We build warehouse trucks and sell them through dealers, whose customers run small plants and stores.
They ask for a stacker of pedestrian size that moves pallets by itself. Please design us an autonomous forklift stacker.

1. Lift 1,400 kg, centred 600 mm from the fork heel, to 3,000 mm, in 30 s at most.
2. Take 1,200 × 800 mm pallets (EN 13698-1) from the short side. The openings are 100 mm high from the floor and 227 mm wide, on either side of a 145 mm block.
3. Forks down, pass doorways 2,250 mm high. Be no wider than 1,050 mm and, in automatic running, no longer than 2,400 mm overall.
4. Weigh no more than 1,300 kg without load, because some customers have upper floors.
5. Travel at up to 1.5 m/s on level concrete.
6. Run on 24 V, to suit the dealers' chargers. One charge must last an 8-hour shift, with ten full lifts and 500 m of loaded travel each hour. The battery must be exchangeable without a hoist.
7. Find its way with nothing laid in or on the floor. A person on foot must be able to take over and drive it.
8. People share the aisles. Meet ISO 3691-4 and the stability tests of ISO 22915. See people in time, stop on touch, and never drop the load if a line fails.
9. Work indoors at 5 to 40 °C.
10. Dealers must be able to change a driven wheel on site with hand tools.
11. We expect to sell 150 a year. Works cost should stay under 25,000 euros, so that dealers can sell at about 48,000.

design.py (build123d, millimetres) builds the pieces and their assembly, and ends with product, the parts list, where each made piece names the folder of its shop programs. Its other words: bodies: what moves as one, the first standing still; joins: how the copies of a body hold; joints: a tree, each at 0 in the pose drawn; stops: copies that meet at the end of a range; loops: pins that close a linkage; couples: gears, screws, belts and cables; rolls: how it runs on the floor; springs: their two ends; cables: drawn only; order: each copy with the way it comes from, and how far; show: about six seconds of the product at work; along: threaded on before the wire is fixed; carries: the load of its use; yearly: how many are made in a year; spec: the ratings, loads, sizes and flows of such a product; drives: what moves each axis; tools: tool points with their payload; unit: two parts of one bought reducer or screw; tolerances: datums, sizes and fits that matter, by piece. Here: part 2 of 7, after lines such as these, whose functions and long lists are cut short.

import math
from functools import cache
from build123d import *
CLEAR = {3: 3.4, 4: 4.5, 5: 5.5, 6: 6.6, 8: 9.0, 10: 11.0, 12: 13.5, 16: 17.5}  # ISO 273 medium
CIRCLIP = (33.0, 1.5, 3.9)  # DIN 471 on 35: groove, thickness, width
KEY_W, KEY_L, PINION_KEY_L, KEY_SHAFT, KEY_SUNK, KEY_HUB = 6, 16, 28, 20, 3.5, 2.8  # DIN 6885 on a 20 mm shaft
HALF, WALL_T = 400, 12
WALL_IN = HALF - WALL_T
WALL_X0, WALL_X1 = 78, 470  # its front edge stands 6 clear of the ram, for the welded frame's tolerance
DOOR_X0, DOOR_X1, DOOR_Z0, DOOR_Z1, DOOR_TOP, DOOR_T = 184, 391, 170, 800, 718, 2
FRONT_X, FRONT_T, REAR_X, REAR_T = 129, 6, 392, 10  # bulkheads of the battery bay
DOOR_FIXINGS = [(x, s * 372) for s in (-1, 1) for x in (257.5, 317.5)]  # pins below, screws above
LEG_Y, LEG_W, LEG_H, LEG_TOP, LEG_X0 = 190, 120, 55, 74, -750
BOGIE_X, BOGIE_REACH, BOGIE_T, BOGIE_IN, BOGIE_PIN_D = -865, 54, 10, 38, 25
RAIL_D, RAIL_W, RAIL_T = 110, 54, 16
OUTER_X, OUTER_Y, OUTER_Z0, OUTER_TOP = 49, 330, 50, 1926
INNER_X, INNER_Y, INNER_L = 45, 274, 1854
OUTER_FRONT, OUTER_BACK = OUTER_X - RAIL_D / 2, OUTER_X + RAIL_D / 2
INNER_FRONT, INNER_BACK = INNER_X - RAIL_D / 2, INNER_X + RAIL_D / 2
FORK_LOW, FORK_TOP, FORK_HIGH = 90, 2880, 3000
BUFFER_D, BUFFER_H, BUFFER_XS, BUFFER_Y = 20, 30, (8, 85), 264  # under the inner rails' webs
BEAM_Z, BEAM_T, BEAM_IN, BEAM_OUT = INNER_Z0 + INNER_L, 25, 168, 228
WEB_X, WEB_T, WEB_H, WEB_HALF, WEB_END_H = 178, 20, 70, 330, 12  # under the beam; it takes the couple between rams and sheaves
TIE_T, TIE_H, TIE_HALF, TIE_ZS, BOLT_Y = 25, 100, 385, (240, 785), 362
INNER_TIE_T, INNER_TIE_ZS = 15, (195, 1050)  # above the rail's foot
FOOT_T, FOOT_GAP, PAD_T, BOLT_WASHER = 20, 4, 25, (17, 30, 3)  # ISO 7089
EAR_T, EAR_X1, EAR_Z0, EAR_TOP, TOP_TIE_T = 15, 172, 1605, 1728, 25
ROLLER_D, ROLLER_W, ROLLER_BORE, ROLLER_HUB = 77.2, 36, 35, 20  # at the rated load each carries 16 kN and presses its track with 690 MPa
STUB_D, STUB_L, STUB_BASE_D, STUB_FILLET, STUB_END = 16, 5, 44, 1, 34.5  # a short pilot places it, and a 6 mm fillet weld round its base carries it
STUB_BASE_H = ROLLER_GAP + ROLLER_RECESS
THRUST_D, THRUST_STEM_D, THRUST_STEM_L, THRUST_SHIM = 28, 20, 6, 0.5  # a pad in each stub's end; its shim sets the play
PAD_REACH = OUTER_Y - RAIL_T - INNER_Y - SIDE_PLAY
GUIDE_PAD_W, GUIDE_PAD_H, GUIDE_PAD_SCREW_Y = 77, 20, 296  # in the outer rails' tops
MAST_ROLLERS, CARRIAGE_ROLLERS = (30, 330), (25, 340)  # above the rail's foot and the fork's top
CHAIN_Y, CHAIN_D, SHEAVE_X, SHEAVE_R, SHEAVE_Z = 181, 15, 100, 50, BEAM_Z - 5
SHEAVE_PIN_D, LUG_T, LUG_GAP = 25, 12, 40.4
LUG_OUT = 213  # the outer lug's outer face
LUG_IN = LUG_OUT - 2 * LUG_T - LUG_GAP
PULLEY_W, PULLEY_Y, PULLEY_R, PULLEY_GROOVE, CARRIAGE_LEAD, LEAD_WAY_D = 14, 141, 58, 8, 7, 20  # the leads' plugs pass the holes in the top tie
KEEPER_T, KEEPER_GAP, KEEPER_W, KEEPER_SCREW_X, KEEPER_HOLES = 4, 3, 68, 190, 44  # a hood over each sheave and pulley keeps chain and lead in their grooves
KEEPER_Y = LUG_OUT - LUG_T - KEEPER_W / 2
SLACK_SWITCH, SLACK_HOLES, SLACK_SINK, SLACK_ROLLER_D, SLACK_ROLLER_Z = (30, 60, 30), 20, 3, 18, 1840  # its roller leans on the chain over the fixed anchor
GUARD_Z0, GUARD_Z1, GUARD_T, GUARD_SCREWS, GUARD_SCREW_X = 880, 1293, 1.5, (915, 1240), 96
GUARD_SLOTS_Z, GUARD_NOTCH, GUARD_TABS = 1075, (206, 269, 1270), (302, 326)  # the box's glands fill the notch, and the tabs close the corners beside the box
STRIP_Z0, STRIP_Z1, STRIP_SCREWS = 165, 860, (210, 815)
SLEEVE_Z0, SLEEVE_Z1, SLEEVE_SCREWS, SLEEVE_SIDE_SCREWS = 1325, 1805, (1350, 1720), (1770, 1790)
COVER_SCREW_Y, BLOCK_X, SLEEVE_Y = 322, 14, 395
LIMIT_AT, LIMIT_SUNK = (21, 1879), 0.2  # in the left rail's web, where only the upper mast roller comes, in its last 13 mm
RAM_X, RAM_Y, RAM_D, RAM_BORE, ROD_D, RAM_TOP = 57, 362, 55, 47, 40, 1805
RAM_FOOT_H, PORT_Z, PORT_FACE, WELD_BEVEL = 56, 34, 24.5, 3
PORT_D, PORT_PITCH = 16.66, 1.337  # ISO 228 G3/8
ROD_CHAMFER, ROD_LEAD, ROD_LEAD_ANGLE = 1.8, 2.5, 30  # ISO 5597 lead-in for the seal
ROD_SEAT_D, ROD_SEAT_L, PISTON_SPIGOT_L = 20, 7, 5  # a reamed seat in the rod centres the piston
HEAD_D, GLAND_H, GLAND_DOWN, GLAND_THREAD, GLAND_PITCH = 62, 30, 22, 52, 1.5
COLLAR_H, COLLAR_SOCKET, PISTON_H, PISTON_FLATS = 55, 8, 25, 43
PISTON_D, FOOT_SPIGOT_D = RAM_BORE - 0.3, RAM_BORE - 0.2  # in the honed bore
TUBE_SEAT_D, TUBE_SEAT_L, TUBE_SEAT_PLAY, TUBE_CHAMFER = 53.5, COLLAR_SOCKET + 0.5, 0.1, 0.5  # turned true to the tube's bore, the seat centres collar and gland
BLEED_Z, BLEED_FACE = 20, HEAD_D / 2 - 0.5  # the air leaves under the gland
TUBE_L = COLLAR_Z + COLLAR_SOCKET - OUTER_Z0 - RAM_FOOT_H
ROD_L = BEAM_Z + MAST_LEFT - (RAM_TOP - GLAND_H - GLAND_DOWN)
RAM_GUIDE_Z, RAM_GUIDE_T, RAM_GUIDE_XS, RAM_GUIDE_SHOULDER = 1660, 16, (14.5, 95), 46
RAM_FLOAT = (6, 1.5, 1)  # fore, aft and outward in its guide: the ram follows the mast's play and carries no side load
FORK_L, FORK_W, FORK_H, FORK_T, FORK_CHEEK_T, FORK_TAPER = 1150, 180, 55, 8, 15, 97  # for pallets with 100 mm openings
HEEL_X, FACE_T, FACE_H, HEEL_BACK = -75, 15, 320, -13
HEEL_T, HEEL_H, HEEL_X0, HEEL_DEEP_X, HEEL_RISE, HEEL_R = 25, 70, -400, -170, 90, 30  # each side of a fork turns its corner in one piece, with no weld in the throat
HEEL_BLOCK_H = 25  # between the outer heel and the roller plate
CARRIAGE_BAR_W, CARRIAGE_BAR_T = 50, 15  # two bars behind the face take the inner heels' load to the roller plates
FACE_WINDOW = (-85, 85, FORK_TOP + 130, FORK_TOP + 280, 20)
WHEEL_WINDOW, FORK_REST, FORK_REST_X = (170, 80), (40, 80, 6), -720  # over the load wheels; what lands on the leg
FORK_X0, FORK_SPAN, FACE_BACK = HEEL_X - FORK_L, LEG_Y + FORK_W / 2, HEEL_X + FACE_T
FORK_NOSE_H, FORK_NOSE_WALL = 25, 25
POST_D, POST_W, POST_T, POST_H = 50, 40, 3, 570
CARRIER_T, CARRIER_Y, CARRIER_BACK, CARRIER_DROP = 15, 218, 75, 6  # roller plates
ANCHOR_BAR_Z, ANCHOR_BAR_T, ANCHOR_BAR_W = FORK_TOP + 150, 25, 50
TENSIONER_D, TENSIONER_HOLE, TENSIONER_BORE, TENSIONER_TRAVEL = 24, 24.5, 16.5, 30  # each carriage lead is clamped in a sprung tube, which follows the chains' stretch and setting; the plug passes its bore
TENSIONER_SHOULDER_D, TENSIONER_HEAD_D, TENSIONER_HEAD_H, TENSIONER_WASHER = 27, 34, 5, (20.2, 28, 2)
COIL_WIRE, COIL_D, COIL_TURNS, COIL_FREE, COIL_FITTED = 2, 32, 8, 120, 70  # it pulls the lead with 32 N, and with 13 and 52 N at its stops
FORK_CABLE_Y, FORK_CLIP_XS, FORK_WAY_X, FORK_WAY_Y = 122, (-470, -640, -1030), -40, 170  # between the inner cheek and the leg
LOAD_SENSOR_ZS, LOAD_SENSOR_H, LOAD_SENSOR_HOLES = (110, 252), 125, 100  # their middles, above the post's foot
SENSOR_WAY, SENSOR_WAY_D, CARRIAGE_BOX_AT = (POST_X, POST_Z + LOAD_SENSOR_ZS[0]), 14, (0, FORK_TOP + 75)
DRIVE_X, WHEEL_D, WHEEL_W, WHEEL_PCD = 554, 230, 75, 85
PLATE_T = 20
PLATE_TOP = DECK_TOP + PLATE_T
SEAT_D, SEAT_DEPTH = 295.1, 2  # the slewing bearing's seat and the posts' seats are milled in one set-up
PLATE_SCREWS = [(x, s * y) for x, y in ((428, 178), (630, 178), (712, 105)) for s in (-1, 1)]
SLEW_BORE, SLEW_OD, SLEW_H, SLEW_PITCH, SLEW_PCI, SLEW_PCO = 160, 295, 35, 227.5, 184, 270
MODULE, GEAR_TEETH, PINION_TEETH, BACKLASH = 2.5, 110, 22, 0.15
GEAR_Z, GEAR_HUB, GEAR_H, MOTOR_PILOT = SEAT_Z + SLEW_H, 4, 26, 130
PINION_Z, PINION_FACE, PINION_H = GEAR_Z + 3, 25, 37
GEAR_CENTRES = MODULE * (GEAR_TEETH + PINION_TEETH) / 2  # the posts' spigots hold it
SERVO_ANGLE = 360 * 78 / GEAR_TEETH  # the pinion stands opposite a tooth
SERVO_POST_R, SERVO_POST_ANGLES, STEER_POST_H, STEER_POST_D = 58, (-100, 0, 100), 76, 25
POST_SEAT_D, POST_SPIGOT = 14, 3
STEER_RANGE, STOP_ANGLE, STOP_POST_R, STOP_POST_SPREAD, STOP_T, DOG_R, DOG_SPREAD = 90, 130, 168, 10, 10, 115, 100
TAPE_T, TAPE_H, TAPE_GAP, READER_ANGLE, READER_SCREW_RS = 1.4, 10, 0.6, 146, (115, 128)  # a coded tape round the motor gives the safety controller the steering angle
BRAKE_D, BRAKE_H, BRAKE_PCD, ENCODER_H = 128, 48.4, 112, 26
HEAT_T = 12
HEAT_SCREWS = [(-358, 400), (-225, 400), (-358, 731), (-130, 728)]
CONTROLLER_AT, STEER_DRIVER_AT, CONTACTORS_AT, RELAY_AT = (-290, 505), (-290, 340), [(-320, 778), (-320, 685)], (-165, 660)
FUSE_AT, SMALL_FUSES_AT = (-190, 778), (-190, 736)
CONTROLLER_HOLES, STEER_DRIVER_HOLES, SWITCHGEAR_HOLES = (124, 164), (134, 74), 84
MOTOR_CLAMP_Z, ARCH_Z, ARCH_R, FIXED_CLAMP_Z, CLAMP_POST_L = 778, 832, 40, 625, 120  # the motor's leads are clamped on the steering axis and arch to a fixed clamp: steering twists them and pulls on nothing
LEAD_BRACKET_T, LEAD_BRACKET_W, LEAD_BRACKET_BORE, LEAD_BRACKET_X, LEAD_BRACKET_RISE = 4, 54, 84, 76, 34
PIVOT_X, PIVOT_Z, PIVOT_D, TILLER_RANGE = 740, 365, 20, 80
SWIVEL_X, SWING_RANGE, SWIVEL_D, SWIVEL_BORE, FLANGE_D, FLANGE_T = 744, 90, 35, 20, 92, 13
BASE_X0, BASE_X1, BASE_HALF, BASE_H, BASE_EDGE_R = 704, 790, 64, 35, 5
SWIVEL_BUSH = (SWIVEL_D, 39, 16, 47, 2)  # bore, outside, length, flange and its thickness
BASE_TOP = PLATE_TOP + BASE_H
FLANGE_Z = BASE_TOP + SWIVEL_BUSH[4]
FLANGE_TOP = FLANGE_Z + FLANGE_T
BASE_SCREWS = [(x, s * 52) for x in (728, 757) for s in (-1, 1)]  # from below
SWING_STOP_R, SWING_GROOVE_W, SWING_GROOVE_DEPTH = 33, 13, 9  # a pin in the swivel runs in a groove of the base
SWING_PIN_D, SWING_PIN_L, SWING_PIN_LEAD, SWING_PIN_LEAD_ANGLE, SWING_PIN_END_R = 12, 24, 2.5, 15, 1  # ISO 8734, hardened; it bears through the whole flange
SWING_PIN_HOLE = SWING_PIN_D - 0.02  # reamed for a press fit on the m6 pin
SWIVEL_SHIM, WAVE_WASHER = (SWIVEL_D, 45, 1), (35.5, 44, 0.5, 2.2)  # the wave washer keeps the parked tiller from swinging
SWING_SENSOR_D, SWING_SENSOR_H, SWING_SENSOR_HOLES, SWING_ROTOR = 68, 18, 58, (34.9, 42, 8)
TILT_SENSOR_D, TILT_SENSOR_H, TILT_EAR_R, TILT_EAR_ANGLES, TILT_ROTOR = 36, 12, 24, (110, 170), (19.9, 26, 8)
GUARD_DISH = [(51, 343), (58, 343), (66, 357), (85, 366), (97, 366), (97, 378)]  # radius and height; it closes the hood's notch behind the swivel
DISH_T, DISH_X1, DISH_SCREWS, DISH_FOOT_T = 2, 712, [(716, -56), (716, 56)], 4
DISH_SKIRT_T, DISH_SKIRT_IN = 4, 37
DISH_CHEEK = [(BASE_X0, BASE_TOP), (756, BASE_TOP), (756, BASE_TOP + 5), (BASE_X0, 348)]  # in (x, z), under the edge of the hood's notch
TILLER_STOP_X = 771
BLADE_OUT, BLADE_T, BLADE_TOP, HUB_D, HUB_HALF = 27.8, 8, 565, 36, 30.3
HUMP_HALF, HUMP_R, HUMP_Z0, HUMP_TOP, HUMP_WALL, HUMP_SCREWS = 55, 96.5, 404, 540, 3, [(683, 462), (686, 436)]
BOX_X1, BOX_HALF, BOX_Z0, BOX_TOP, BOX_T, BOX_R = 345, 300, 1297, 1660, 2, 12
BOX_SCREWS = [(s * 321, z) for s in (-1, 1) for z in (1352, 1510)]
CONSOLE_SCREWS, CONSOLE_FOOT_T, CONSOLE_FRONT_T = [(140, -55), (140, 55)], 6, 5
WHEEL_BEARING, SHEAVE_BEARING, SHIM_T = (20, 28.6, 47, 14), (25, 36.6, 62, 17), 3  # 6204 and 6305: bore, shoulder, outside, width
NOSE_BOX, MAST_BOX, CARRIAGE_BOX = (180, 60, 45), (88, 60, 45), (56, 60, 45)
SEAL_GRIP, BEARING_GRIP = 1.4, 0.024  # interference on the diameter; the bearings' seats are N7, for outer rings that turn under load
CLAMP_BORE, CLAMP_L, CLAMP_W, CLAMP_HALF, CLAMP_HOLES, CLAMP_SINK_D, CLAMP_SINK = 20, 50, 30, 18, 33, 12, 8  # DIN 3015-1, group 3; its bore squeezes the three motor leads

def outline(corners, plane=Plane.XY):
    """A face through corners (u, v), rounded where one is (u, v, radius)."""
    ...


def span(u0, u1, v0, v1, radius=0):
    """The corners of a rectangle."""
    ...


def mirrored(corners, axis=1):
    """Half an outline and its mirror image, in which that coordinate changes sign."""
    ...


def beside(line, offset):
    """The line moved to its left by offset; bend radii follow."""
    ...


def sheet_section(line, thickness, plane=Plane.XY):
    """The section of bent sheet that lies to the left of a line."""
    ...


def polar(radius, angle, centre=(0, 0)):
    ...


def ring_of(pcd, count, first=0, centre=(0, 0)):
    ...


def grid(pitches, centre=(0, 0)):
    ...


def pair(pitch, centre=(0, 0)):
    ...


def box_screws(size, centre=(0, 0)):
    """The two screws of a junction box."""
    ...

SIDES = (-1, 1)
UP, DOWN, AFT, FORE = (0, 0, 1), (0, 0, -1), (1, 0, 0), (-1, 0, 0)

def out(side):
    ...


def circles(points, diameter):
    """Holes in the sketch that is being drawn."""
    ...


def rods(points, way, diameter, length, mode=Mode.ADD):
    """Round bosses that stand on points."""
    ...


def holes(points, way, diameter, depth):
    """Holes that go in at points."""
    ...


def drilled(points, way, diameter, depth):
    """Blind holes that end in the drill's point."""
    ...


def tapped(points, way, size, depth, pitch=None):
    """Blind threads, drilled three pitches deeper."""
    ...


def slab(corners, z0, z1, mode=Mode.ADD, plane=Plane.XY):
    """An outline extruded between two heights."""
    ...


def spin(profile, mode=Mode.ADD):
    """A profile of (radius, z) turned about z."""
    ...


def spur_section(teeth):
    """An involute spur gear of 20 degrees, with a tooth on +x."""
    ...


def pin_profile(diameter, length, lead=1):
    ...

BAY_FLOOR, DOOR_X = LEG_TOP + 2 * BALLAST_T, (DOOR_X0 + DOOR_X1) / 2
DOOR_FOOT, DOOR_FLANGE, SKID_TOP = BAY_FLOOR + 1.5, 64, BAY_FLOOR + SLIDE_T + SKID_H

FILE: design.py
def make_battery_door():
    """Its face lies on y = 0, its foot on z = 0. It drops over two pins and is screwed to the battery's ledge."""
    half, high, bend = (DOOR_X1 - DOOR_X0) / 2 - 2.5, DOOR_TOP - DOOR_FOOT, 2 * DOOR_T
    fixings = [(x - DOOR_X, y - HALF) for x, y in DOOR_FIXINGS if y > 0]
    with BuildPart() as door:
        extrude(sheet_section([(-42, 0), (0, 0, bend), (0, high, bend), (-42, high)], DOOR_T, Plane.YZ), amount=half - 8, both=True)
        slab(mirrored([(-half, 0), (-half, -14), (-DOOR_FLANGE, -22), (-DOOR_FLANGE, -42, 6)], 0), 0, high, Mode.INTERSECT)
        extrude(sheet_section([(half, -24), (half, 0, bend), (-half, 0, bend), (-half, -24)], DOOR_T, Plane.XY.offset(8)), amount=high - 16, dir=UP)
        with BuildSketch(Plane.XZ), Locations((0, 685 - DOOR_FOOT)):
            SlotOverall(96, 8)
        extrude(amount=DOOR_T, mode=Mode.SUBTRACT)
        holes(fixings, UP, 14, DOOR_T)
        holes([(x, y, high) for x, y in fixings], DOWN, CLEAR[6] + 0.9, DOOR_T)
    return door.part


# ================================================================ mast
def rail(length):
    """A channel with its back on y = 0 and its flanges toward +y."""
    slab(mirrored([(-RAIL_D / 2 + RAIL_T, RAIL_T), (-RAIL_D / 2 + RAIL_T, RAIL_W), (-RAIL_D / 2, RAIL_W), (-RAIL_D / 2, 0)], 0), 0, length)


GUIDE_PAD_Z = OUTER_TOP - GUIDE_PAD_H / 2


def make_outer_rail(side):
    aft = -side  # the left rail stands turned half round
    with BuildPart() as channel:
        rail(OUTER_TOP - OUTER_Z0)
        tapped([(-aft * RAIL_D / 2, OUTER_Y - COVER_SCREW_Y, z - OUTER_Z0) for z in (*STRIP_SCREWS, *SLEEVE_SCREWS)], (aft, 0, 0), 6, 11)
        tapped([(aft * RAIL_D / 2, OUTER_Y - y, z - OUTER_Z0) for y, z in BOX_SCREWS if y > 0], (-aft, 0, 0), 8, 16)
        tapped([(aft * (GUARD_SCREW_X - OUTER_X), 0, z - OUTER_Z0) for z in GUARD_SCREWS], out(1), 5, 10)
        fore_screw, aft_screw = [(aft * (x - OUTER_X), 0, RAM_GUIDE_Z - OUTER_Z0) for x in RAM_GUIDE_XS]
        holes([fore_screw], out(1), 6, RAIL_T)
        tapped([aft_screw], out(1), 6, 11)
        for s in SIDES:
            holes([(s * RAIL_D / 2, OUTER_Y - GUIDE_PAD_SCREW_Y, GUIDE_PAD_Z - OUTER_Z0)], (-s, 0, 0), 6, RAIL_T)
        if side > 0:
            holes([(aft * (LIMIT_AT[0] - OUTER_X), 0, LIMIT_AT[1] - OUTER_Z0)], out(1), 12, RAIL_T)  # M12 x 1
    return channel.part


def make_guide_pad():
    """Its back lies on y = 0, against the outer rail's web; the inner rail's back runs on its face. Two screws pin it."""
    with BuildPart() as pad:
        slab(span(-GUIDE_PAD_W / 2, GUIDE_PAD_W / 2, -PAD_REACH, 0), -GUIDE_PAD_H / 2, GUIDE_PAD_H / 2)
        holes([(-GUIDE_PAD_W / 2, GUIDE_PAD_SCREW_Y - OUTER_Y + RAIL_T, 0)], AFT, 6.2, GUIDE_PAD_W)
    return pad.part


def make_inner_rail(side):
    with BuildPart() as channel:
        rail(INNER_L)
        drilled([(-side * (OUTER_X - INNER_X), 0, z) for z in MAST_ROLLERS], out(1), STUB_D, STUB_L + 1)  # blind: the carriage's pads run on the web's other face
    return channel.part


def make_mast_foot():
    with BuildPart() as foot:
        with BuildSketch():
            add(outline(span(OUTER_FRONT, OUTER_BACK, LEG_Y + LEG_W / 2 + FOOT_GAP, WALL_IN - FOOT_GAP, 4)))
            circles([(RAM_X, RAM_Y)], CLEAR[10])
            circles([(x, BUFFER_Y) for x in BUFFER_XS], 6)
        extrude(amount=FOOT_T / 2, both=True)
    return foot.part


def make_mast_tie():
    with BuildPart() as tie:
        with BuildSketch():
            RectangleRounded(2 * TIE_HALF, TIE_H, 6)
            circles(pair(2 * BOLT_Y), 16)
        extrude(amount=TIE_T)
    return tie.part


def make_mast_ear():
    with BuildPart() as ear:
        slab([(OUTER_BACK, EAR_Z0), (EAR_X1, EAR_Z0, 55), (EAR_X1, EAR_TOP), (OUTER_BACK, EAR_TOP)], 0, EAR_T)
    return ear.part


def make_top_tie():
    with BuildPart() as tie:
        with BuildSketch():
            add(outline(span(OUTER_BACK, EAR_X1, EAR_T - OUTER_Y, OUTER_Y - EAR_T)))
            circles([(SHEAVE_X + SHEAVE_R, s * CHAIN_Y) for s in SIDES], CLEAR[16])
            circles([(SHEAVE_X + SHEAVE_R, s * PULLEY_Y) for s in SIDES], LEAD_WAY_D)
            circles(CONSOLE_SCREWS, 8)
        extrude(amount=TOP_TIE_T)
        tapped([(EAR_X1, y, TOP_TIE_T / 2) for s in SIDES for y, _ in pair(SLACK_HOLES, (s * CHAIN_Y, 0))], FORE, 4, 10)
    return tie.part


def make_ram_guide():
    """A stirrup that is screwed to the rail's back over the ram. It is drawn from that back, about the middle of its thickness."""
    (fore, aft, outward), half = RAM_FLOAT, RAM_D / 2
    x0, x1, crown = RAM_X - half - fore, RAM_X + half + aft, RAM_Y - OUTER_Y + half + outward
    first, last, shoulder = RAM_GUIDE_XS[0] - 7.5, RAM_GUIDE_XS[1] + 7, RAM_GUIDE_SHOULDER
    with BuildPart() as guide:
        slab([(first, 0), (x0, 0), (x0, crown, half), (x1, crown, half), (x1, 0), (last, 0), (last, shoulder), (x1 + 3, shoulder), (x1 - 12, crown + 4, 10), (x0 + 12, crown + 4, 10),
              (x0 - 3, shoulder), (first, shoulder)], -RAM_GUIDE_T / 2, RAM_GUIDE_T / 2)
        holes([(x, 0) for x in RAM_GUIDE_XS], out(1), CLEAR[6], shoulder)
    return guide.part


def make_sleeve_block():
    """Drawn in (y, z) from the rail's back, about the middle of its two screws."""
    pitch = SLEEVE_SIDE_SCREWS[1] - SLEEVE_SIDE_SCREWS[0]
    with BuildPart() as block:
        slab(span(0, SLEEVE_Y - OUTER_Y, -22, 22), -10, 10)
        tapped([(SLEEVE_Y - OUTER_Y, s * pitch / 2, 0) for s in SIDES], FORE, 6, 11)
    return block.part


def ram_cover(inner_y, end_x, z0, z1):
    """Sheet that is screwed to the rail's front and wraps the ram, on the +y side."""
    line = [(end_x, inner_y + 2), (OUTER_FRONT - 2, inner_y + 2, 10), (OUTER_FRONT - 2, COVER_SCREW_Y - 12)]
    extrude(sheet_section(line, 2, Plane.XY.offset(z0)), amount=z1 - z0, dir=UP)


def make_ram_strip():
    """About the middle of its height, so that it serves both sides."""
    middle = (STRIP_Z0 + STRIP_Z1) / 2
    with BuildPart() as strip:
        ram_cover(391, WALL_X0 - 2, STRIP_Z0 - middle, STRIP_Z1 - middle)
        holes([(OUTER_FRONT, COVER_SCREW_Y, z - middle) for z in STRIP_SCREWS], FORE, CLEAR[6] + 0.9, 2)
    return strip.part


def make_ram_sleeve(side):
    with BuildPart() as sleeve:
        ram_cover(SLEEVE_Y, 100, SLEEVE_Z0, SLEEVE_Z1)
        holes([(OUTER_FRONT, COVER_SCREW_Y, z) for z in SLEEVE_SCREWS], FORE, CLEAR[6] + 0.9, 2)
        holes([(BLOCK_X, SLEEVE_Y, z) for z in SLEEVE_SIDE_SCREWS], out(1), CLEAR[6] + 0.9, 2)
        if side < 0:
            mirror(about=Plane.XZ, mode=Mode.REPLACE)
    return sleeve.part


def make_mast_guard():
    """Slotted sheet that keeps hands out of the mast."""
    half, face = OUTER_Y + GUARD_T, FRONT_X + GUARD_T
    with BuildPart() as guard:
        extrude(sheet_section([(88, -half), (face, -half, 3), (face, half, 3), (88, half)], GUARD_T, Plane.XY.offset(GUARD_Z0)), amount=GUARD_Z1 - GUARD_Z0, dir=UP)
        for y in (GUARD_TABS[1], -GUARD_TABS[0]):
            tab = sheet_section([(face, GUARD_Z1), (face, BOX_Z0, 3), (OUTER_BACK + 2, BOX_Z0)], GUARD_T, Plane.XZ.offset(-y))
            extrude(tab, amount=GUARD_TABS[1] - GUARD_TABS[0], dir=out(-1))
        slab(span(*GUARD_NOTCH, BOX_TOP, 6), FRONT_X, face, Mode.SUBTRACT, Plane.YZ)
        with BuildSketch(Plane.YZ.offset(FRONT_X)), Locations((0, GUARD_SLOTS_Z)), GridLocations(150, 22, 4, 16):
            Rectangle(138, 8)  # ISO 13857, for 20 mm to what moves
        extrude(amount=GUARD_T, mode=Mode.SUBTRACT)
        holes([(GUARD_SCREW_X, -half, z) for z in GUARD_SCREWS], out(1), CLEAR[6], 2 * half)
    return guard.part


def make_inner_tie():
    with BuildPart() as tie:
        slab(span(RAIL_W - INNER_Y, INNER_Y - RAIL_W, -TIE_H / 2, TIE_H / 2), 0, INNER_TIE_T)
    return tie.part


KEEPER_SCREWS = [(KEEPER_SCREW_X, y) for s in SIDES for y, _ in pair(KEEPER_HOLES, (s * KEEPER_Y, 0))]


def make_top_beam():
    with BuildPart() as beam:
        with BuildSketch():
            add(outline(mirrored([(BEAM_IN, LUG_OUT), (INNER_FRONT, LUG_OUT, 6), (INNER_FRONT, INNER_Y + 4, 10), (34, 394, 14), (172, 394, 20), (BEAM_OUT, 265, 40)])))
            circles([(RAM_X, s * RAM_Y) for s in SIDES], CLEAR[16])
        extrude(amount=BEAM_T)
        tapped([(x, y, BEAM_T) for x, y in KEEPER_SCREWS], DOWN, 6, 14)
    return beam.part


def make_chain_keeper():
    """About the sheave's axis: three flats stand close over the chain, and its foot lies on the beam."""
    reach, foot, screw, bend = SHEAVE_R + CHAIN_D / 2 + KEEPER_GAP, BEAM_Z + BEAM_T - SHEAVE_Z, KEEPER_SCREW_X - SHEAVE_X, 1.25 * KEEPER_T
    half = reach * math.tan(math.radians(22.5))
    line = [(-reach, half), (-half, reach, bend), (half, reach, bend), (half + reach - foot, foot, bend + KEEPER_T), (screw + 14, foot)]
    with BuildPart() as keeper:
        extrude(sheet_section(line, KEEPER_T, Plane.XZ), amount=KEEPER_W / 2, both=True)
        holes([(screw, s * KEEPER_HOLES / 2, foot) for s in SIDES], UP, CLEAR[6], KEEPER_T)
    return keeper.part


def make_top_web():
    """Drawn in (y, z), with the beam's underside on 0."""
    with BuildPart() as web:
        slab(mirrored([(-WEB_HALF, 0), (-WEB_HALF, -WEB_END_H), (-LUG_OUT - 15, -WEB_H, 40)], 0), 0, WEB_T)
    return web.part


def make_sheave_lug():
    """Drawn in (x, z) about the sheave's axis; its tail is welded under the beam and to the web, and its chin is cut back for the roller plate."""
    under, top, back, tail = BEAM_Z - SHEAVE_Z, BEAM_Z + BEAM_T - SHEAVE_Z, BEAM_IN - SHEAVE_X, WEB_X - SHEAVE_X
    with BuildPart() as lug:
        with BuildSketch():
            add(outline([(-30, -5, 14), (-4, -42, 14), (tail, -42), (tail, under), (back, under), (back, top), (-30, top, 10)]))
            Circle(SHEAVE_PIN_D / 2, mode=Mode.SUBTRACT)
        extrude(amount=LUG_T)
        holes([(0, top, LUG_T / 2)], out(-1), 6, top)
    return lug.part


CLIP_Z = STUB_BASE_H + ROLLER_HUB + 0.1
STUB_PROFILE = [(0, -STUB_L), (STUB_D / 2 - 1.05, -STUB_L), (STUB_D / 2 - 0.05, 1 - STUB_L), (STUB_D / 2 - 0.05, 0), (STUB_BASE_D / 2, 0), (STUB_BASE_D / 2, STUB_BASE_H), (17.49, STUB_BASE_H, STUB_FILLET),
                (17.49, CLIP_Z), (16.5, CLIP_Z), (16.5, CLIP_Z + 1.6), (17.49, CLIP_Z + 1.6), (17.49, STUB_END - 0.5), (16.99, STUB_END), (0, STUB_END)]  # seat 35 g6, groove to DIN 471
STUB_INSIDE, STUB_DRILL = [(THRUST_STEM_D / 2 + 0.4, STUB_END), (THRUST_STEM_D / 2, STUB_END - 0.4), (THRUST_STEM_D / 2, STUB_END - THRUST_STEM_L)], (18, THRUST_STEM_L + 1)


def make_stub_pin():
    with BuildPart() as pin:
        spin(STUB_PROFILE)
        spin([(0, STUB_END), *STUB_INSIDE, (0, STUB_END - THRUST_STEM_L)], Mode.SUBTRACT)
        drilled([(0, 0, STUB_END)], DOWN, *STUB_DRILL)
    return pin.part


THRUST_T, THRUST_STEM_R = PAD_REACH - STUB_END - THRUST_SHIM, THRUST_STEM_D / 2 + 0.04  # it is pressed in
THRUST_PROFILE = [(0, -THRUST_STEM_L), (THRUST_STEM_R - 0.5, -THRUST_STEM_L), (THRUST_STEM_R, 0.5 - THRUST_STEM_L), (THRUST_STEM_R, 0), (THRUST_D / 2, 0), (THRUST_D / 2, THRUST_T - 1),
                  (THRUST_D / 2 - 1, THRUST_T), (0, THRUST_T)]


def make_thrust_pad():
    with BuildPart() as pad:
        spin(THRUST_PROFILE)
    return pad.part


SHEAVE_W, SHEAVE_SEAT, TREAD_R = 36, 34, SHEAVE_R - CHAIN_D / 2 - 0.5
SHEAVE_Y = LUG_IN + LUG_T + 3.2
SHEAVE_OUTSIDE = [(51.5, 0), (52, 0.5), (52, 4), (TREAD_R, 4), (TREAD_R, 30), (52, 30), (52, SHEAVE_W - 0.5), (51.5, SHEAVE_W)]
SHEAVE_BORE = SHEAVE_BEARING[2] - BEARING_GRIP  # seat 62 N7, for two bearings 6305
SHEAVE_INSIDE = [(SHEAVE_BORE / 2 + 0.5, 0), (SHEAVE_BORE / 2, 0.5), (SHEAVE_BORE / 2, SHEAVE_SEAT), (27, SHEAVE_SEAT), (27, SHEAVE_W)]


def make_sheave():
    with BuildPart() as sheave:
        spin([*SHEAVE_OUTSIDE, *reversed(SHEAVE_INSIDE)])
    return sheave.part


SHEAVE_PIN_Y = PULLEY_Y - PULLEY_W / 2 - 0.3
SHEAVE_PIN_PROFILE = [(0, -4), (15.5, -4), (16, -3.5), (16, 0), (SHEAVE_PIN_D / 2 - 0.01, 0), *pin_profile(SHEAVE_PIN_D - 0.02, LUG_OUT - 0.5 - SHEAVE_PIN_Y)[3:]]  # seat 25 g6


def make_sheave_pin():
    with BuildPart() as pin:
        spin(SHEAVE_PIN_PROFILE)
    return pin.part


PULLEY_RIM, PULLEY_TREAD_R = (PULLEY_W - PULLEY_GROOVE) / 2, SHEAVE_R - CARRIAGE_LEAD / 2
PULLEY_OUTSIDE = [(PULLEY_R, 0), (PULLEY_R, PULLEY_RIM), (PULLEY_TREAD_R, PULLEY_RIM), (PULLEY_TREAD_R, PULLEY_W - PULLEY_RIM), (PULLEY_R, PULLEY_W - PULLEY_RIM), (PULLEY_R, PULLEY_W)]
PULLEY_INSIDE = [(13.1, 0), (12.6, 0.5), (12.6, PULLEY_W)]


def make_cable_pulley():
    with BuildPart() as pulley:
        spin([*PULLEY_OUTSIDE, *reversed(PULLEY_INSIDE)])
    return pulley.part


# ================================================================ rams
RAM_FOOT_PROFILE = [(0, 0), (RAM_D / 2 - 1, 0), (RAM_D / 2, 1), (RAM_D / 2, RAM_FOOT_H - WELD_BEVEL), (RAM_D / 2 - WELD_BEVEL, RAM_FOOT_H), (FOOT_SPIGOT_D / 2, RAM_FOOT_H),
                    (FOOT_SPIGOT_D / 2, RAM_FOOT_H + 7), (FOOT_SPIGOT_D / 2 - 1, RAM_FOOT_H + 8), (0, RAM_FOOT_H + 8)]


def make_ram_foot():
    with BuildPart() as foot:
        spin(RAM_FOOT_PROFILE)
        holes([(PORT_FACE, 0, PORT_Z)], AFT, 25, 10)  # spot face
        tapped([(PORT_FACE, 0, PORT_Z)], FORE, PORT_D, 14, PORT_PITCH)  # G3/8 port
        drilled([(PORT_FACE, 0, PORT_Z)], FORE, 10, PORT_FACE + 2)
        holes([(0, 0, RAM_FOOT_H + 8)], DOWN, 10, RAM_FOOT_H + 8 - PORT_Z)
        tapped([(0, 0, 0)], UP, 10, 13)
    return foot.part


TUBE_SEAT = [(RAM_D / 2, TUBE_L - TUBE_SEAT_L), (TUBE_SEAT_D / 2, TUBE_L - TUBE_SEAT_L), (TUBE_SEAT_D / 2, TUBE_L - TUBE_CHAMFER), (TUBE_SEAT_D / 2 - TUBE_CHAMFER, TUBE_L)]
TUBE_MOUTH = [(RAM_BORE / 2, TUBE_L - TUBE_CHAMFER), (RAM_BORE / 2 + TUBE_CHAMFER, TUBE_L)]


def make_ram_tube():
    """Seamless cold-drawn cylinder tube to EN 10305-1, straight within 1 in 2000; its bore is honed to H8, Ra 0.4."""
    with BuildPart() as tube:
        spin([(RAM_BORE / 2, 0), (RAM_D / 2, 0), *TUBE_SEAT, *reversed(TUBE_MOUTH)])
    return tube.part


O_RING_ROOM = 1.55  # for a cord of 2
COLLAR_OUTSIDE = [(HEAD_D / 2 - 0.5, 0), (HEAD_D / 2, 0.5), (HEAD_D / 2, COLLAR_H)]
COLLAR_SOCKET_R = (TUBE_SEAT_D + TUBE_SEAT_PLAY) / 2
COLLAR_INSIDE = [(COLLAR_SOCKET_R, 0), (COLLAR_SOCKET_R, COLLAR_SOCKET), (RAM_BORE / 2 + 0.25, COLLAR_SOCKET), (RAM_BORE / 2 + 0.25, COLLAR_H - 30), (GLAND_THREAD / 2 + 0.25, COLLAR_H - 30),
                 (GLAND_THREAD / 2 + 0.25, COLLAR_H - 25), (GLAND_THREAD / 2, COLLAR_H - 25), (GLAND_THREAD / 2, COLLAR_H - O_RING_ROOM), (28.5, COLLAR_H - O_RING_ROOM), (28.5, COLLAR_H)]


def make_ram_collar():
    with BuildPart() as collar:
        spin([*COLLAR_OUTSIDE, *reversed(COLLAR_INSIDE)])
        holes([(BLEED_FACE, 0, BLEED_Z)], AFT, 10, 5)  # spot face
        holes([(BLEED_FACE, 0, BLEED_Z)], FORE, 5, 10)
    return collar.part


SEAL_Z, WIPER_Z, WIPER_H, WIPER_MOUTH, GLAND_BORE = 5, 23, 5, 45.5, ROD_D + 0.1
GLAND_OUTSIDE = [(GLAND_THREAD / 2 - 1.2, -GLAND_DOWN), (GLAND_THREAD / 2, 1.2 - GLAND_DOWN), (GLAND_THREAD / 2, -6), (GLAND_THREAD / 2 - 1.2, -6), (GLAND_THREAD / 2 - 1.2, -2),
                 (GLAND_THREAD / 2 - 1.2, 0), (HEAD_D / 2, 0), (HEAD_D / 2, GLAND_H - 1), (HEAD_D / 2 - 1, GLAND_H)]
GLAND_GROOVES = [(25, SEAL_Z, SEAL_Z + 8), (24, WIPER_Z, WIPER_Z + WIPER_H)]  # ISO 5597 seal; ISO 6195 type A wiper, whose lip stands out of the gland's open mouth


def make_ram_gland():
    with BuildPart() as gland:
        spin([*GLAND_OUTSIDE, (GLAND_BORE / 2, GLAND_H), (GLAND_BORE / 2, 1.5 - GLAND_DOWN), (GLAND_BORE / 2 + 0.6, -GLAND_DOWN)])
        for radius, z0, z1 in GLAND_GROOVES:
            holes([(0, 0, z0)], UP, 2 * radius, z1 - z0)
        holes([(0, 0, GLAND_H)], DOWN, WIPER_MOUTH, GLAND_H - WIPER_Z)
        for s in SIDES:
            drilled([(s * HEAD_D / 2, 0, 17.5)], (-s, 0, 0), 5, 4)  # for a pin spanner
    return gland.part


ROD_PROFILE = [(ROD_D / 2, 0), (ROD_D / 2, ROD_L - ROD_LEAD), (ROD_D / 2 - ROD_LEAD * math.tan(math.radians(ROD_LEAD_ANGLE)), ROD_L)]
ROD_TAPS = {12: 33, 16: 30}  # thread and depth, below and above


def make_ram_rod():
    """Ground bar, hard-chromed and polished; the gland goes on over the lead-in at its top."""
    with BuildPart() as rod:
        spin(pin_profile(ROD_D, ROD_L, ROD_CHAMFER))
        spin([(0, 0), *ROD_PROFILE, (0, ROD_L)], Mode.INTERSECT)
        drilled([(0, 0, 0)], UP, ROD_SEAT_D, ROD_SEAT_L)
        tapped([(0, 0, 0)], UP, 12, ROD_TAPS[12])
        tapped([(0, 0, ROD_L)], DOWN, 16, ROD_TAPS[16])
    return rod.part


SPIGOT_R, SPIGOT_TOP = ROD_SEAT_D / 2 - 0.02, PISTON_H + PISTON_SPIGOT_L
PISTON_OUTSIDE = [*pin_profile(PISTON_D, PISTON_H)[1:-1], (SPIGOT_R, PISTON_H), (SPIGOT_R, SPIGOT_TOP - 0.5), (SPIGOT_R - 0.5, SPIGOT_TOP)]


def make_ram_piston():
    """It only guides the rod: the oil passes its two flats."""
    with BuildPart() as piston:
        spin([*PISTON_OUTSIDE, (CLEAR[12] / 2, SPIGOT_TOP), (CLEAR[12] / 2, 0)])
        slab(span(-30, 30, -PISTON_FLATS / 2, PISTON_FLATS / 2), 0, SPIGOT_TOP, Mode.INTERSECT)
    return piston.part


# ================================================================ carriage
FORK_KNEE = FORK_X0 + FORK_TAPER

FORK_TIP = [(FORK_KNEE, -FORK_W / 2), (FORK_X0, -58, 30), (FORK_X0, 58, 30), (FORK_KNEE, FORK_W / 2)]


def make_fork_top():
    """The left one, about the middle of its thickness. Its tail runs on between the heels."""
    inner = FORK_W / 2 - HEEL_T
    with BuildPart() as top:
        with BuildSketch():
            add(outline(mirrored([(HEEL_BACK, -inner), (HEEL_X0, -inner), (HEEL_X0, -FORK_W / 2), *FORK_TIP[:2]])))
            with Locations((BOGIE_X, 0)):
                RectangleRounded(*WHEEL_WINDOW, 12, mode=Mode.SUBTRACT)
            circles([(FORK_WAY_X, FORK_WAY_Y - LEG_Y)], 20)
        extrude(amount=FORK_T / 2, both=True)
    return top.part


def make_fork_rest():
    with BuildPart() as rest:
        with BuildSketch():
            RectangleRounded(*FORK_REST[:2], 5)
        extrude(amount=FORK_REST[2])
    return rest.part


def make_fork_cheek():
    """Drawn in (x, z), with the fork's top on z = 0."""
    with BuildPart() as cheek:
        slab([(FORK_KNEE, -FORK_T), (FORK_KNEE, -FORK_T - FORK_NOSE_H), (FORK_KNEE + 160, -FORK_H, 200), (HEEL_X0, -FORK_H), (HEEL_X0, -FORK_T)], 0, FORK_CHEEK_T)
    return cheek.part


def make_fork_heel():
    """Drawn like the cheek, to which it is butt-welded. It rises through the carriage's face and runs on behind it."""
    top = FACE_H - CARRIAGE_BAR_T
    with BuildPart() as heel:
        with BuildSketch():
            add(outline([(HEEL_X0, 0), (HEEL_X0, -FORK_H), (HEEL_DEEP_X, -HEEL_H, 500), (HEEL_BACK, -HEEL_H, 25), (HEEL_BACK, HEEL_RISE, 200), (FACE_BACK + 20, top), (FACE_BACK, top),
                         (FACE_BACK, HEEL_RISE), (HEEL_X, HEEL_RISE), (HEEL_X, 0, HEEL_R)]))
            circles([(SENSOR_WAY[0], SENSOR_WAY[1] - FORK_TOP)], SENSOR_WAY_D)
        extrude(amount=HEEL_T)
    return heel.part


HEEL_BLOCK_W = FORK_SPAN - HEEL_T - CARRIER_Y


def make_heel_block():
    with BuildPart() as block:
        slab(span(FACE_BACK, HEEL_BACK, -HEEL_BLOCK_W / 2, HEEL_BLOCK_W / 2), 0, HEEL_BLOCK_H)
    return block.part


def make_fork_nose():
    inside = FORK_X0 + FORK_NOSE_WALL
    with BuildPart() as nose:
        slab([*FORK_TIP, (FORK_KNEE, FORK_W / 2 - 18), (inside, 44, 12), (inside, -44, 12), (FORK_KNEE, 18 - FORK_W / 2)], 0, FORK_NOSE_H)
        holes([(FORK_X0, 0, FORK_NOSE_H / 2)], AFT, 12, FORK_NOSE_WALL)  # M12 x 1
    return nose.part


def make_carriage_face():
    with BuildPart() as face:
        with BuildSketch():
            add(outline(span(-FORK_SPAN, FORK_SPAN, FORK_TOP, FORK_TOP + FACE_H)))
            add(outline(span(*FACE_WINDOW)), mode=Mode.SUBTRACT)
            with Locations(*[(y, FORK_TOP) for s in SIDES for y, _ in pair(FORK_W - HEEL_T, (s * LEG_Y, 0))]):
                Rectangle(HEEL_T, 2 * HEEL_RISE, mode=Mode.SUBTRACT)
            circles(box_screws(CARRIAGE_BOX, CARRIAGE_BOX_AT), 5)
        extrude(amount=FACE_T)
    return face.part


def carriage_bar(half):
    with BuildPart() as bar:
        slab(span(0, CARRIAGE_BAR_W, -half, half), 0, CARRIAGE_BAR_T)
    return bar.part


def make_upper_carriage_bar():
    return carriage_bar(CARRIER_Y - CARRIER_T)


def make_lower_carriage_bar():
    return carriage_bar(LEG_Y - FORK_W / 2)


def make_roller_plate():
    """Its top is rounded about the upper stub, to pass the sheave lug."""
    land = CARRIER_BACK - INNER_X
    top = CARRIAGE_ROLLERS[1] + land
    with BuildPart() as plate:
        with BuildSketch():
            add(outline([(FACE_BACK, 0), (0, 0), (20, -CARRIER_DROP), (CARRIER_BACK, -CARRIER_DROP, 15), (CARRIER_BACK, top, land), (5, top, 25), (FACE_BACK, FACE_H)]))
            circles([(INNER_X, z) for z in CARRIAGE_ROLLERS], STUB_D)
            circles([(SENSOR_WAY[0], SENSOR_WAY[1] - FORK_TOP)], SENSOR_WAY_D)
        extrude(amount=CARRIER_T)
    return plate.part


def make_anchor_bar():
    with BuildPart() as bar:
        with BuildSketch():
            Rectangle(ANCHOR_BAR_W, 2 * (CARRIER_Y - CARRIER_T))
            circles([(0, s * CHAIN_Y) for s in SIDES], CLEAR[16])
            circles([(0, s * PULLEY_Y) for s in SIDES], TENSIONER_HOLE)
            Circle(3, mode=Mode.SUBTRACT)  # M6, for the wire standoff
        extrude(amount=ANCHOR_BAR_T)
    return bar.part


TENSIONER_FOOT, TENSIONER_TOP = -COIL_FITTED - TENSIONER_HEAD_H, ANCHOR_BAR_T + TENSIONER_TRAVEL
TENSIONER_OUTSIDE = [(TENSIONER_HEAD_D / 2, TENSIONER_FOOT), (TENSIONER_HEAD_D / 2, -COIL_FITTED), (TENSIONER_SHOULDER_D / 2, -COIL_FITTED), (TENSIONER_SHOULDER_D / 2, -TENSIONER_TRAVEL),
                     (TENSIONER_D / 2, -TENSIONER_TRAVEL), (TENSIONER_D / 2, TENSIONER_TOP - 0.5), (TENSIONER_D / 2 - 0.5, TENSIONER_TOP)]


def make_lead_tensioner():
    """With the anchor bar's underside on z = 0. Its shoulder stops it going up, and the washer under its gland going down."""
    with BuildPart() as tube:
        spin([*TENSIONER_OUTSIDE, (TENSIONER_BORE / 2, TENSIONER_TOP), (TENSIONER_BORE / 2, TENSIONER_FOOT)])
        tapped([(0, 0, TENSIONER_TOP)], DOWN, 20, 10, 1.5)
    return tube.part


def make_tensioner_spring():
    with BuildPart() as spring:
        collar(COIL_D - 2 * COIL_WIRE, COIL_D, 0, COIL_FITTED)
    return spring.part


def box_tube(length):
    with BuildSketch() as section:
        RectangleRounded(POST_D, POST_W, 2 * POST_T)
        RectangleRounded(POST_D - 2 * POST_T, POST_W - 2 * POST_T, POST_T, mode=Mode.SUBTRACT)
    extrude(section.sketch, amount=length)


def make_backrest_post():
    with BuildPart() as post:
        box_tube(POST_H)
        holes([(0, POST_W / 2, z + s * LOAD_SENSOR_HOLES / 2) for z in LOAD_SENSOR_ZS for s in SIDES], out(-1), 3, POST_T)
        holes([(0, POST_W / 2, LOAD_SENSOR_ZS[0])], out(-1), SENSOR_WAY_D, POST_W)
    return post.part


def make_backrest_rail():
    with BuildPart() as tube:
        box_tube(2 * FORK_SPAN)
        holes([(0, -POST_W / 2, FORK_SPAN)], out(1), 5, POST_T)  # vent
    return tube.part


# ================================================================ drive and steering, about the steering axis
SERVO_AT = polar(GEAR_CENTRES, SERVO_ANGLE)
SERVO_POSTS = [polar(SERVO_POST_R, SERVO_ANGLE + a, SERVO_AT) for a in SERVO_POST_ANGLES]
STOP_POSTS = [polar(STOP_POST_R, STOP_ANGLE + s * STOP_POST_SPREAD) for s in SIDES]
STOP_SCREW_AT, READER_SCREWS = polar(DOG_R, STOP_ANGLE), [polar(r, READER_ANGLE) for r in READER_SCREW_RS]
DOGS = [polar(DOG_R, STOP_ANGLE + s * DOG_SPREAD) for s in SIDES]
OUTER_RING_SCREWS, GEAR_SCREWS, MOTOR_SCREWS = ring_of(SLEW_PCO, 12, 15), ring_of(SLEW_PCI, 6), ring_of(SLEW_PCI, 6, 30)
POST_TOP = PLATE_TOP + STEER_POST_H


def about_drive(points):
    return [(x - DRIVE_X, y) for x, y in points]


def make_drive_plate():
    notch, half = SWIVEL_X - SWING_SENSOR_D / 2 - 1 - DRIVE_X, SWING_SENSOR_D / 2 + 1
    with BuildPart() as plate:
        with BuildSketch():
            add(outline([(-151, -235, 10), (90, -235, 30), (214, -70, 30), (214, -half, 3), (notch, -half, 20), (notch, half, 20), (214, half, 3), (214, 70, 30), (100, 200, 30), (-151, 200, 10)]))
            Circle(SLEW_PITCH / 2 + 8, mode=Mode.SUBTRACT)
            circles(OUTER_RING_SCREWS, 10)
            circles([*SERVO_POSTS, *STOP_POSTS], 8)
            circles(about_drive(PLATE_SCREWS), CLEAR[12])
            circles(about_drive(BASE_SCREWS), CLEAR[10])
        extrude(amount=PLATE_T)
        holes([(0, 0, PLATE_T)], DOWN, SEAT_D, SEAT_DEPTH)
        holes([(x, y, PLATE_T) for x, y in (*SERVO_POSTS, *STOP_POSTS)], DOWN, POST_SEAT_D, POST_SPIGOT + 0.5)
    return plate.part


GEAR_TIP = MODULE * (GEAR_TEETH / 2 + 1)
GEAR_OUTSIDE = [(SLEW_BORE / 2 - 0.83, -5), (SLEW_BORE / 2 - 0.03, -4.2), (SLEW_BORE / 2 - 0.03, 0), (105, 0), (105, GEAR_HUB), (GEAR_TIP, GEAR_HUB), (GEAR_TIP, GEAR_H)]
GEAR_INSIDE = [(MOTOR_PILOT / 2 + 1, -5), (MOTOR_PILOT / 2 + 1, 12), (MOTOR_PILOT / 2, 12), (MOTOR_PILOT / 2, GEAR_H - 0.8), (MOTOR_PILOT / 2 + 0.8, GEAR_H)]


def make_ring_gear():
    with BuildPart() as gear:
        spin([*GEAR_OUTSIDE[:-2], (120, GEAR_HUB), (120, GEAR_H), *reversed(GEAR_INSIDE)])
        extrude(Pos(0, 0, GEAR_HUB) * (spur_section(GEAR_TEETH) - Face(Wire.make_circle(115))), amount=GEAR_H - GEAR_HUB, dir=UP)
        holes([*GEAR_SCREWS, *MOTOR_SCREWS], UP, CLEAR[10], GEAR_H)
        holes(DOGS, UP, 10, GEAR_H)
    return gear.part


PINION_TIP, PINION_HUB_R, PINION_LOCK_Z = MODULE * (PINION_TEETH / 2 + 1), 20, PINION_FACE + 6
PINION_OUTSIDE = [(PINION_TIP, 0), (PINION_TIP, PINION_FACE), (PINION_HUB_R, PINION_FACE), (PINION_HUB_R, PINION_H - 0.5), (PINION_HUB_R - 0.5, PINION_H)]
PINION_INSIDE = [(KEY_SHAFT / 2, 0), (KEY_SHAFT / 2, PINION_H - 0.5), (KEY_SHAFT / 2 + 0.5, PINION_H)]


def keyway(z0, z1):
    """DIN 6885, in a hub, toward +x."""
    slab(span(0, KEY_SHAFT / 2 + KEY_HUB, -KEY_W / 2, KEY_W / 2), z0, z1, Mode.SUBTRACT)


def make_pinion():
    with BuildPart() as pinion:
        extrude(spur_section(PINION_TEETH), amount=PINION_FACE, dir=UP)
        spin([(0, PINION_FACE), *PINION_OUTSIDE[2:], (0, PINION_H)])
        spin([(0, 0), *PINION_INSIDE, (0, PINION_H)], Mode.SUBTRACT)
        keyway(0, PINION_H)
        holes([(0, 0, PINION_LOCK_Z)], FORE, 5, PINION_HUB_R)
    return pinion.part


POST_END = [(POST_SEAT_D / 2 - 0.53, -POST_SPIGOT), (POST_SEAT_D / 2 - 0.03, 0.5 - POST_SPIGOT), (POST_SEAT_D / 2 - 0.03, 0), (STEER_POST_D / 2 - 0.5, 0), (STEER_POST_D / 2, 0.5)]
POST_ENDS = [POST_END, [(r, STEER_POST_H - z) for r, z in POST_END]]


def make_steering_post():
    with BuildPart() as post:
        spin([(0, -POST_SPIGOT), *POST_ENDS[0], *reversed(POST_ENDS[1]), (0, STEER_POST_H + POST_SPIGOT)])
        holes([(0, 0, -POST_SPIGOT)], UP, CLEAR[8], STEER_POST_H + 2 * POST_SPIGOT)
    return post.part


def make_stop_arm():
    corners = [(*polar(r, STOP_ANGLE + a), 6) for r, a in ((107, -8), (158, -16), (184, -14.5), (184, 14.5), (138, 22), (109, 22))]
    with BuildPart() as arm:
        with BuildSketch():
            add(outline(corners))
            circles(STOP_POSTS, CLEAR[8])
            circles([STOP_SCREW_AT], 10)
            circles(READER_SCREWS, 4)
        extrude(amount=STOP_T)
        holes(STOP_POSTS, UP, POST_SEAT_D + 0.2, POST_SPIGOT + 0.5)
    return arm.part


DRIVER_SCREWS = [*grid(CONTROLLER_HOLES, CONTROLLER_AT), *grid(STEER_DRIVER_HOLES, STEER_DRIVER_AT), *[p for at in (*CONTACTORS_AT, RELAY_AT, FUSE_AT, SMALL_FUSES_AT) for p in pair(SWITCHGEAR_HOLES, at)]]
CLAMP_POSTS = pair(CLAMP_HOLES, (CONTROLLER_AT[0], FIXED_CLAMP_Z))


def make_heat_plate():
    with BuildPart() as plate:
        with BuildSketch():
            add(outline([(-372, 290, 8), (-208, 290, 8), (-208, 610, 8), (-108, 610, 8), (-108, 812, 8), (-372, 812, 8)]))
            circles(HEAT_SCREWS, CLEAR[8] + 1)
            circles([*DRIVER_SCREWS, *CLAMP_POSTS], 6)
        extrude(amount=HEAT_T)
    return plate.part


def make_lead_bracket():
    """A ring under the brake's screws, on z = 0; its arm leans in over the encoder and holds a clamp on the steering axis."""
    bend, clamp, back = 1.25 * LEAD_BRACKET_T, MOTOR_CLAMP_Z - BRAKE_TOP, CLAMP_HALF + LEAD_BRACKET_T
    line = [(0, 0), (LEAD_BRACKET_X, 0, bend + LEAD_BRACKET_T), (LEAD_BRACKET_X, LEAD_BRACKET_RISE, bend + LEAD_BRACKET_T), (back, LEAD_BRACKET_RISE + LEAD_BRACKET_X - back, bend), (back, clamp + CLAMP_W / 2)]
    with BuildPart() as bracket:
        extrude(sheet_section(line, LEAD_BRACKET_T, Plane.XZ), amount=LEAD_BRACKET_W / 2, both=True)
        rods([(0, 0)], UP, BRAKE_D + 2, LEAD_BRACKET_T)
        holes([(0, 0)], UP, LEAD_BRACKET_BORE, LEAD_BRACKET_T)
        holes(BRAKE_SCREWS, UP, CLEAR[6], LEAD_BRACKET_T)
        holes([(CLAMP_HALF, s * CLAMP_HOLES / 2, clamp) for s in SIDES], AFT, CLEAR[6], LEAD_BRACKET_T)
    return bracket.part


# ================================================================ tiller
BASE_PLAN = mirrored([(BASE_X0, -BASE_HALF), (BASE_X1, -BASE_HALF, 35)])
TILLER_STOPS = [(TILLER_STOP_X, s * (BLADE_OUT - BLADE_T / 2)) for s in SIDES]
SWING_SENSOR_SCREWS = [(SWIVEL_X, s * SWING_SENSOR_HOLES / 2) for s in SIDES]
GROOVE_END = SWING_RANGE - math.degrees((SWING_GROOVE_W - SWING_PIN_D) / 2 / SWING_STOP_R)
TILT_SCREWS = [polar(TILT_EAR_R, angle, (PIVOT_X, PIVOT_Z)) for angle in TILT_EAR_ANGLES]


def make_tiller_base():
    with BuildPart() as base:
        slab(BASE_PLAN, 0, BASE_H)
        fillet(base.edges().group_by(Axis.Z)[-1].sort_by(Axis.X)[1:], BASE_EDGE_R)
        holes([(SWIVEL_X, 0)], UP, SWIVEL_BUSH[1], BASE_H)
        with BuildSketch(Plane.XY.offset(BASE_H)):
            SlotArc(Edge.make_three_point_arc(*[polar(SWING_STOP_R, angle, (SWIVEL_X, 0)) for angle in (-GROOVE_END, 0, GROOVE_END)]), SWING_GROOVE_W)
        extrude(amount=-SWING_GROOVE_DEPTH, mode=Mode.SUBTRACT)
        tapped(BASE_SCREWS, UP, 10, 23)
        tapped(SWING_SENSOR_SCREWS, UP, 4, 10)
        tapped([(x, y, BASE_H) for x, y in DISH_SCREWS], DOWN, 4, 10)
    return base.part


WAVE_TOP = PLATE_TOP - SWIVEL_BUSH[4] - SWIVEL_SHIM[2]
WAVE_Z = WAVE_TOP - WAVE_WASHER[3]
SWIVEL_CLIP_Z, SWIVEL_FOOT, SWIVEL_R = WAVE_Z - SWIVEL_SHIM[2] - CIRCLIP[1], PLATE_TOP - SWING_SENSOR_H, SWIVEL_D / 2 - 0.025
SWIVEL_OUTSIDE = [(SWIVEL_R - 1, SWIVEL_FOOT), (SWIVEL_R, SWIVEL_FOOT + 1), (SWIVEL_R, FLANGE_Z), (FLANGE_D / 2 - 0.5, FLANGE_Z), (FLANGE_D / 2, FLANGE_Z + 0.5),
                  (FLANGE_D / 2, FLANGE_TOP - 0.5), (FLANGE_D / 2 - 0.5, FLANGE_TOP)]
SWIVEL_INSIDE = [(SWIVEL_BORE / 2 + 1.5, FLANGE_TOP), (SWIVEL_BORE / 2, FLANGE_TOP - 1.5), (SWIVEL_BORE / 2, SWIVEL_FOOT)]
SWIVEL_GROOVE = (CIRCLIP[0] / 2, SWIVEL_CLIP_Z, SWIVEL_CLIP_Z + CIRCLIP[1] + 0.1)  # DIN 471


def make_tiller_swivel():
    """About its upright axis. The tiller's leads go down its bore."""
    with BuildPart() as swivel:
        spin([*SWIVEL_OUTSIDE, *SWIVEL_INSIDE])
        spin(span(SWIVEL_GROOVE[0], SWIVEL_D, *SWIVEL_GROOVE[1:]), Mode.SUBTRACT)
        holes([(x - SWIVEL_X, y, FLANGE_TOP) for x, y in TILLER_STOPS], DOWN, 12, FLANGE_T)
        holes([(SWING_STOP_R, 0, FLANGE_TOP)], DOWN, SWING_PIN_HOLE, FLANGE_T)
    return swivel.part


def make_tiller_dish():
    """A guard over the steering gear, on two feet; its skirts and cheeks keep fingers from passing under it."""
    middle = beside(GUARD_DISH, DISH_T / 2)
    with BuildPart() as skirts:
        for s in (-1, 1):
            slab(span(BASE_X0, BASE_X0 + DISH_SKIRT_T, *sorted((s * DISH_SKIRT_IN, s * BASE_HALF))), BASE_TOP, GUARD_DISH[3][1])
            slab(DISH_CHEEK, *sorted((s * (BASE_HALF - DISH_T), s * BASE_HALF)), plane=Plane.XZ)
        with Locations((SWIVEL_X, 0)):
            add(revolve(outline([(0, middle[0][1]), *middle, (0, middle[-1][1])], Plane.XZ), Axis.Z, mode=Mode.PRIVATE), mode=Mode.SUBTRACT)
    with BuildPart() as dish:
        with Locations((SWIVEL_X, 0)):
            add(revolve(outline([*GUARD_DISH, *reversed(beside(GUARD_DISH, DISH_T))], Plane.XZ), Axis.Z, mode=Mode.PRIVATE))
        slab(span(600, DISH_X1, -BASE_HALF, BASE_HALF), BASE_TOP, HUMP_Z0, Mode.INTERSECT)
        add(skirts.part)
        for x, y in DISH_SCREWS:
            slab(span(BASE_X0, x + 6, y - 6, y + 6), BASE_TOP, BASE_TOP + DISH_FOOT_T)
        holes([(x, y, BASE_TOP) for x, y in DISH_SCREWS], UP, 4.8, DISH_FOOT_T)
    return dish.part
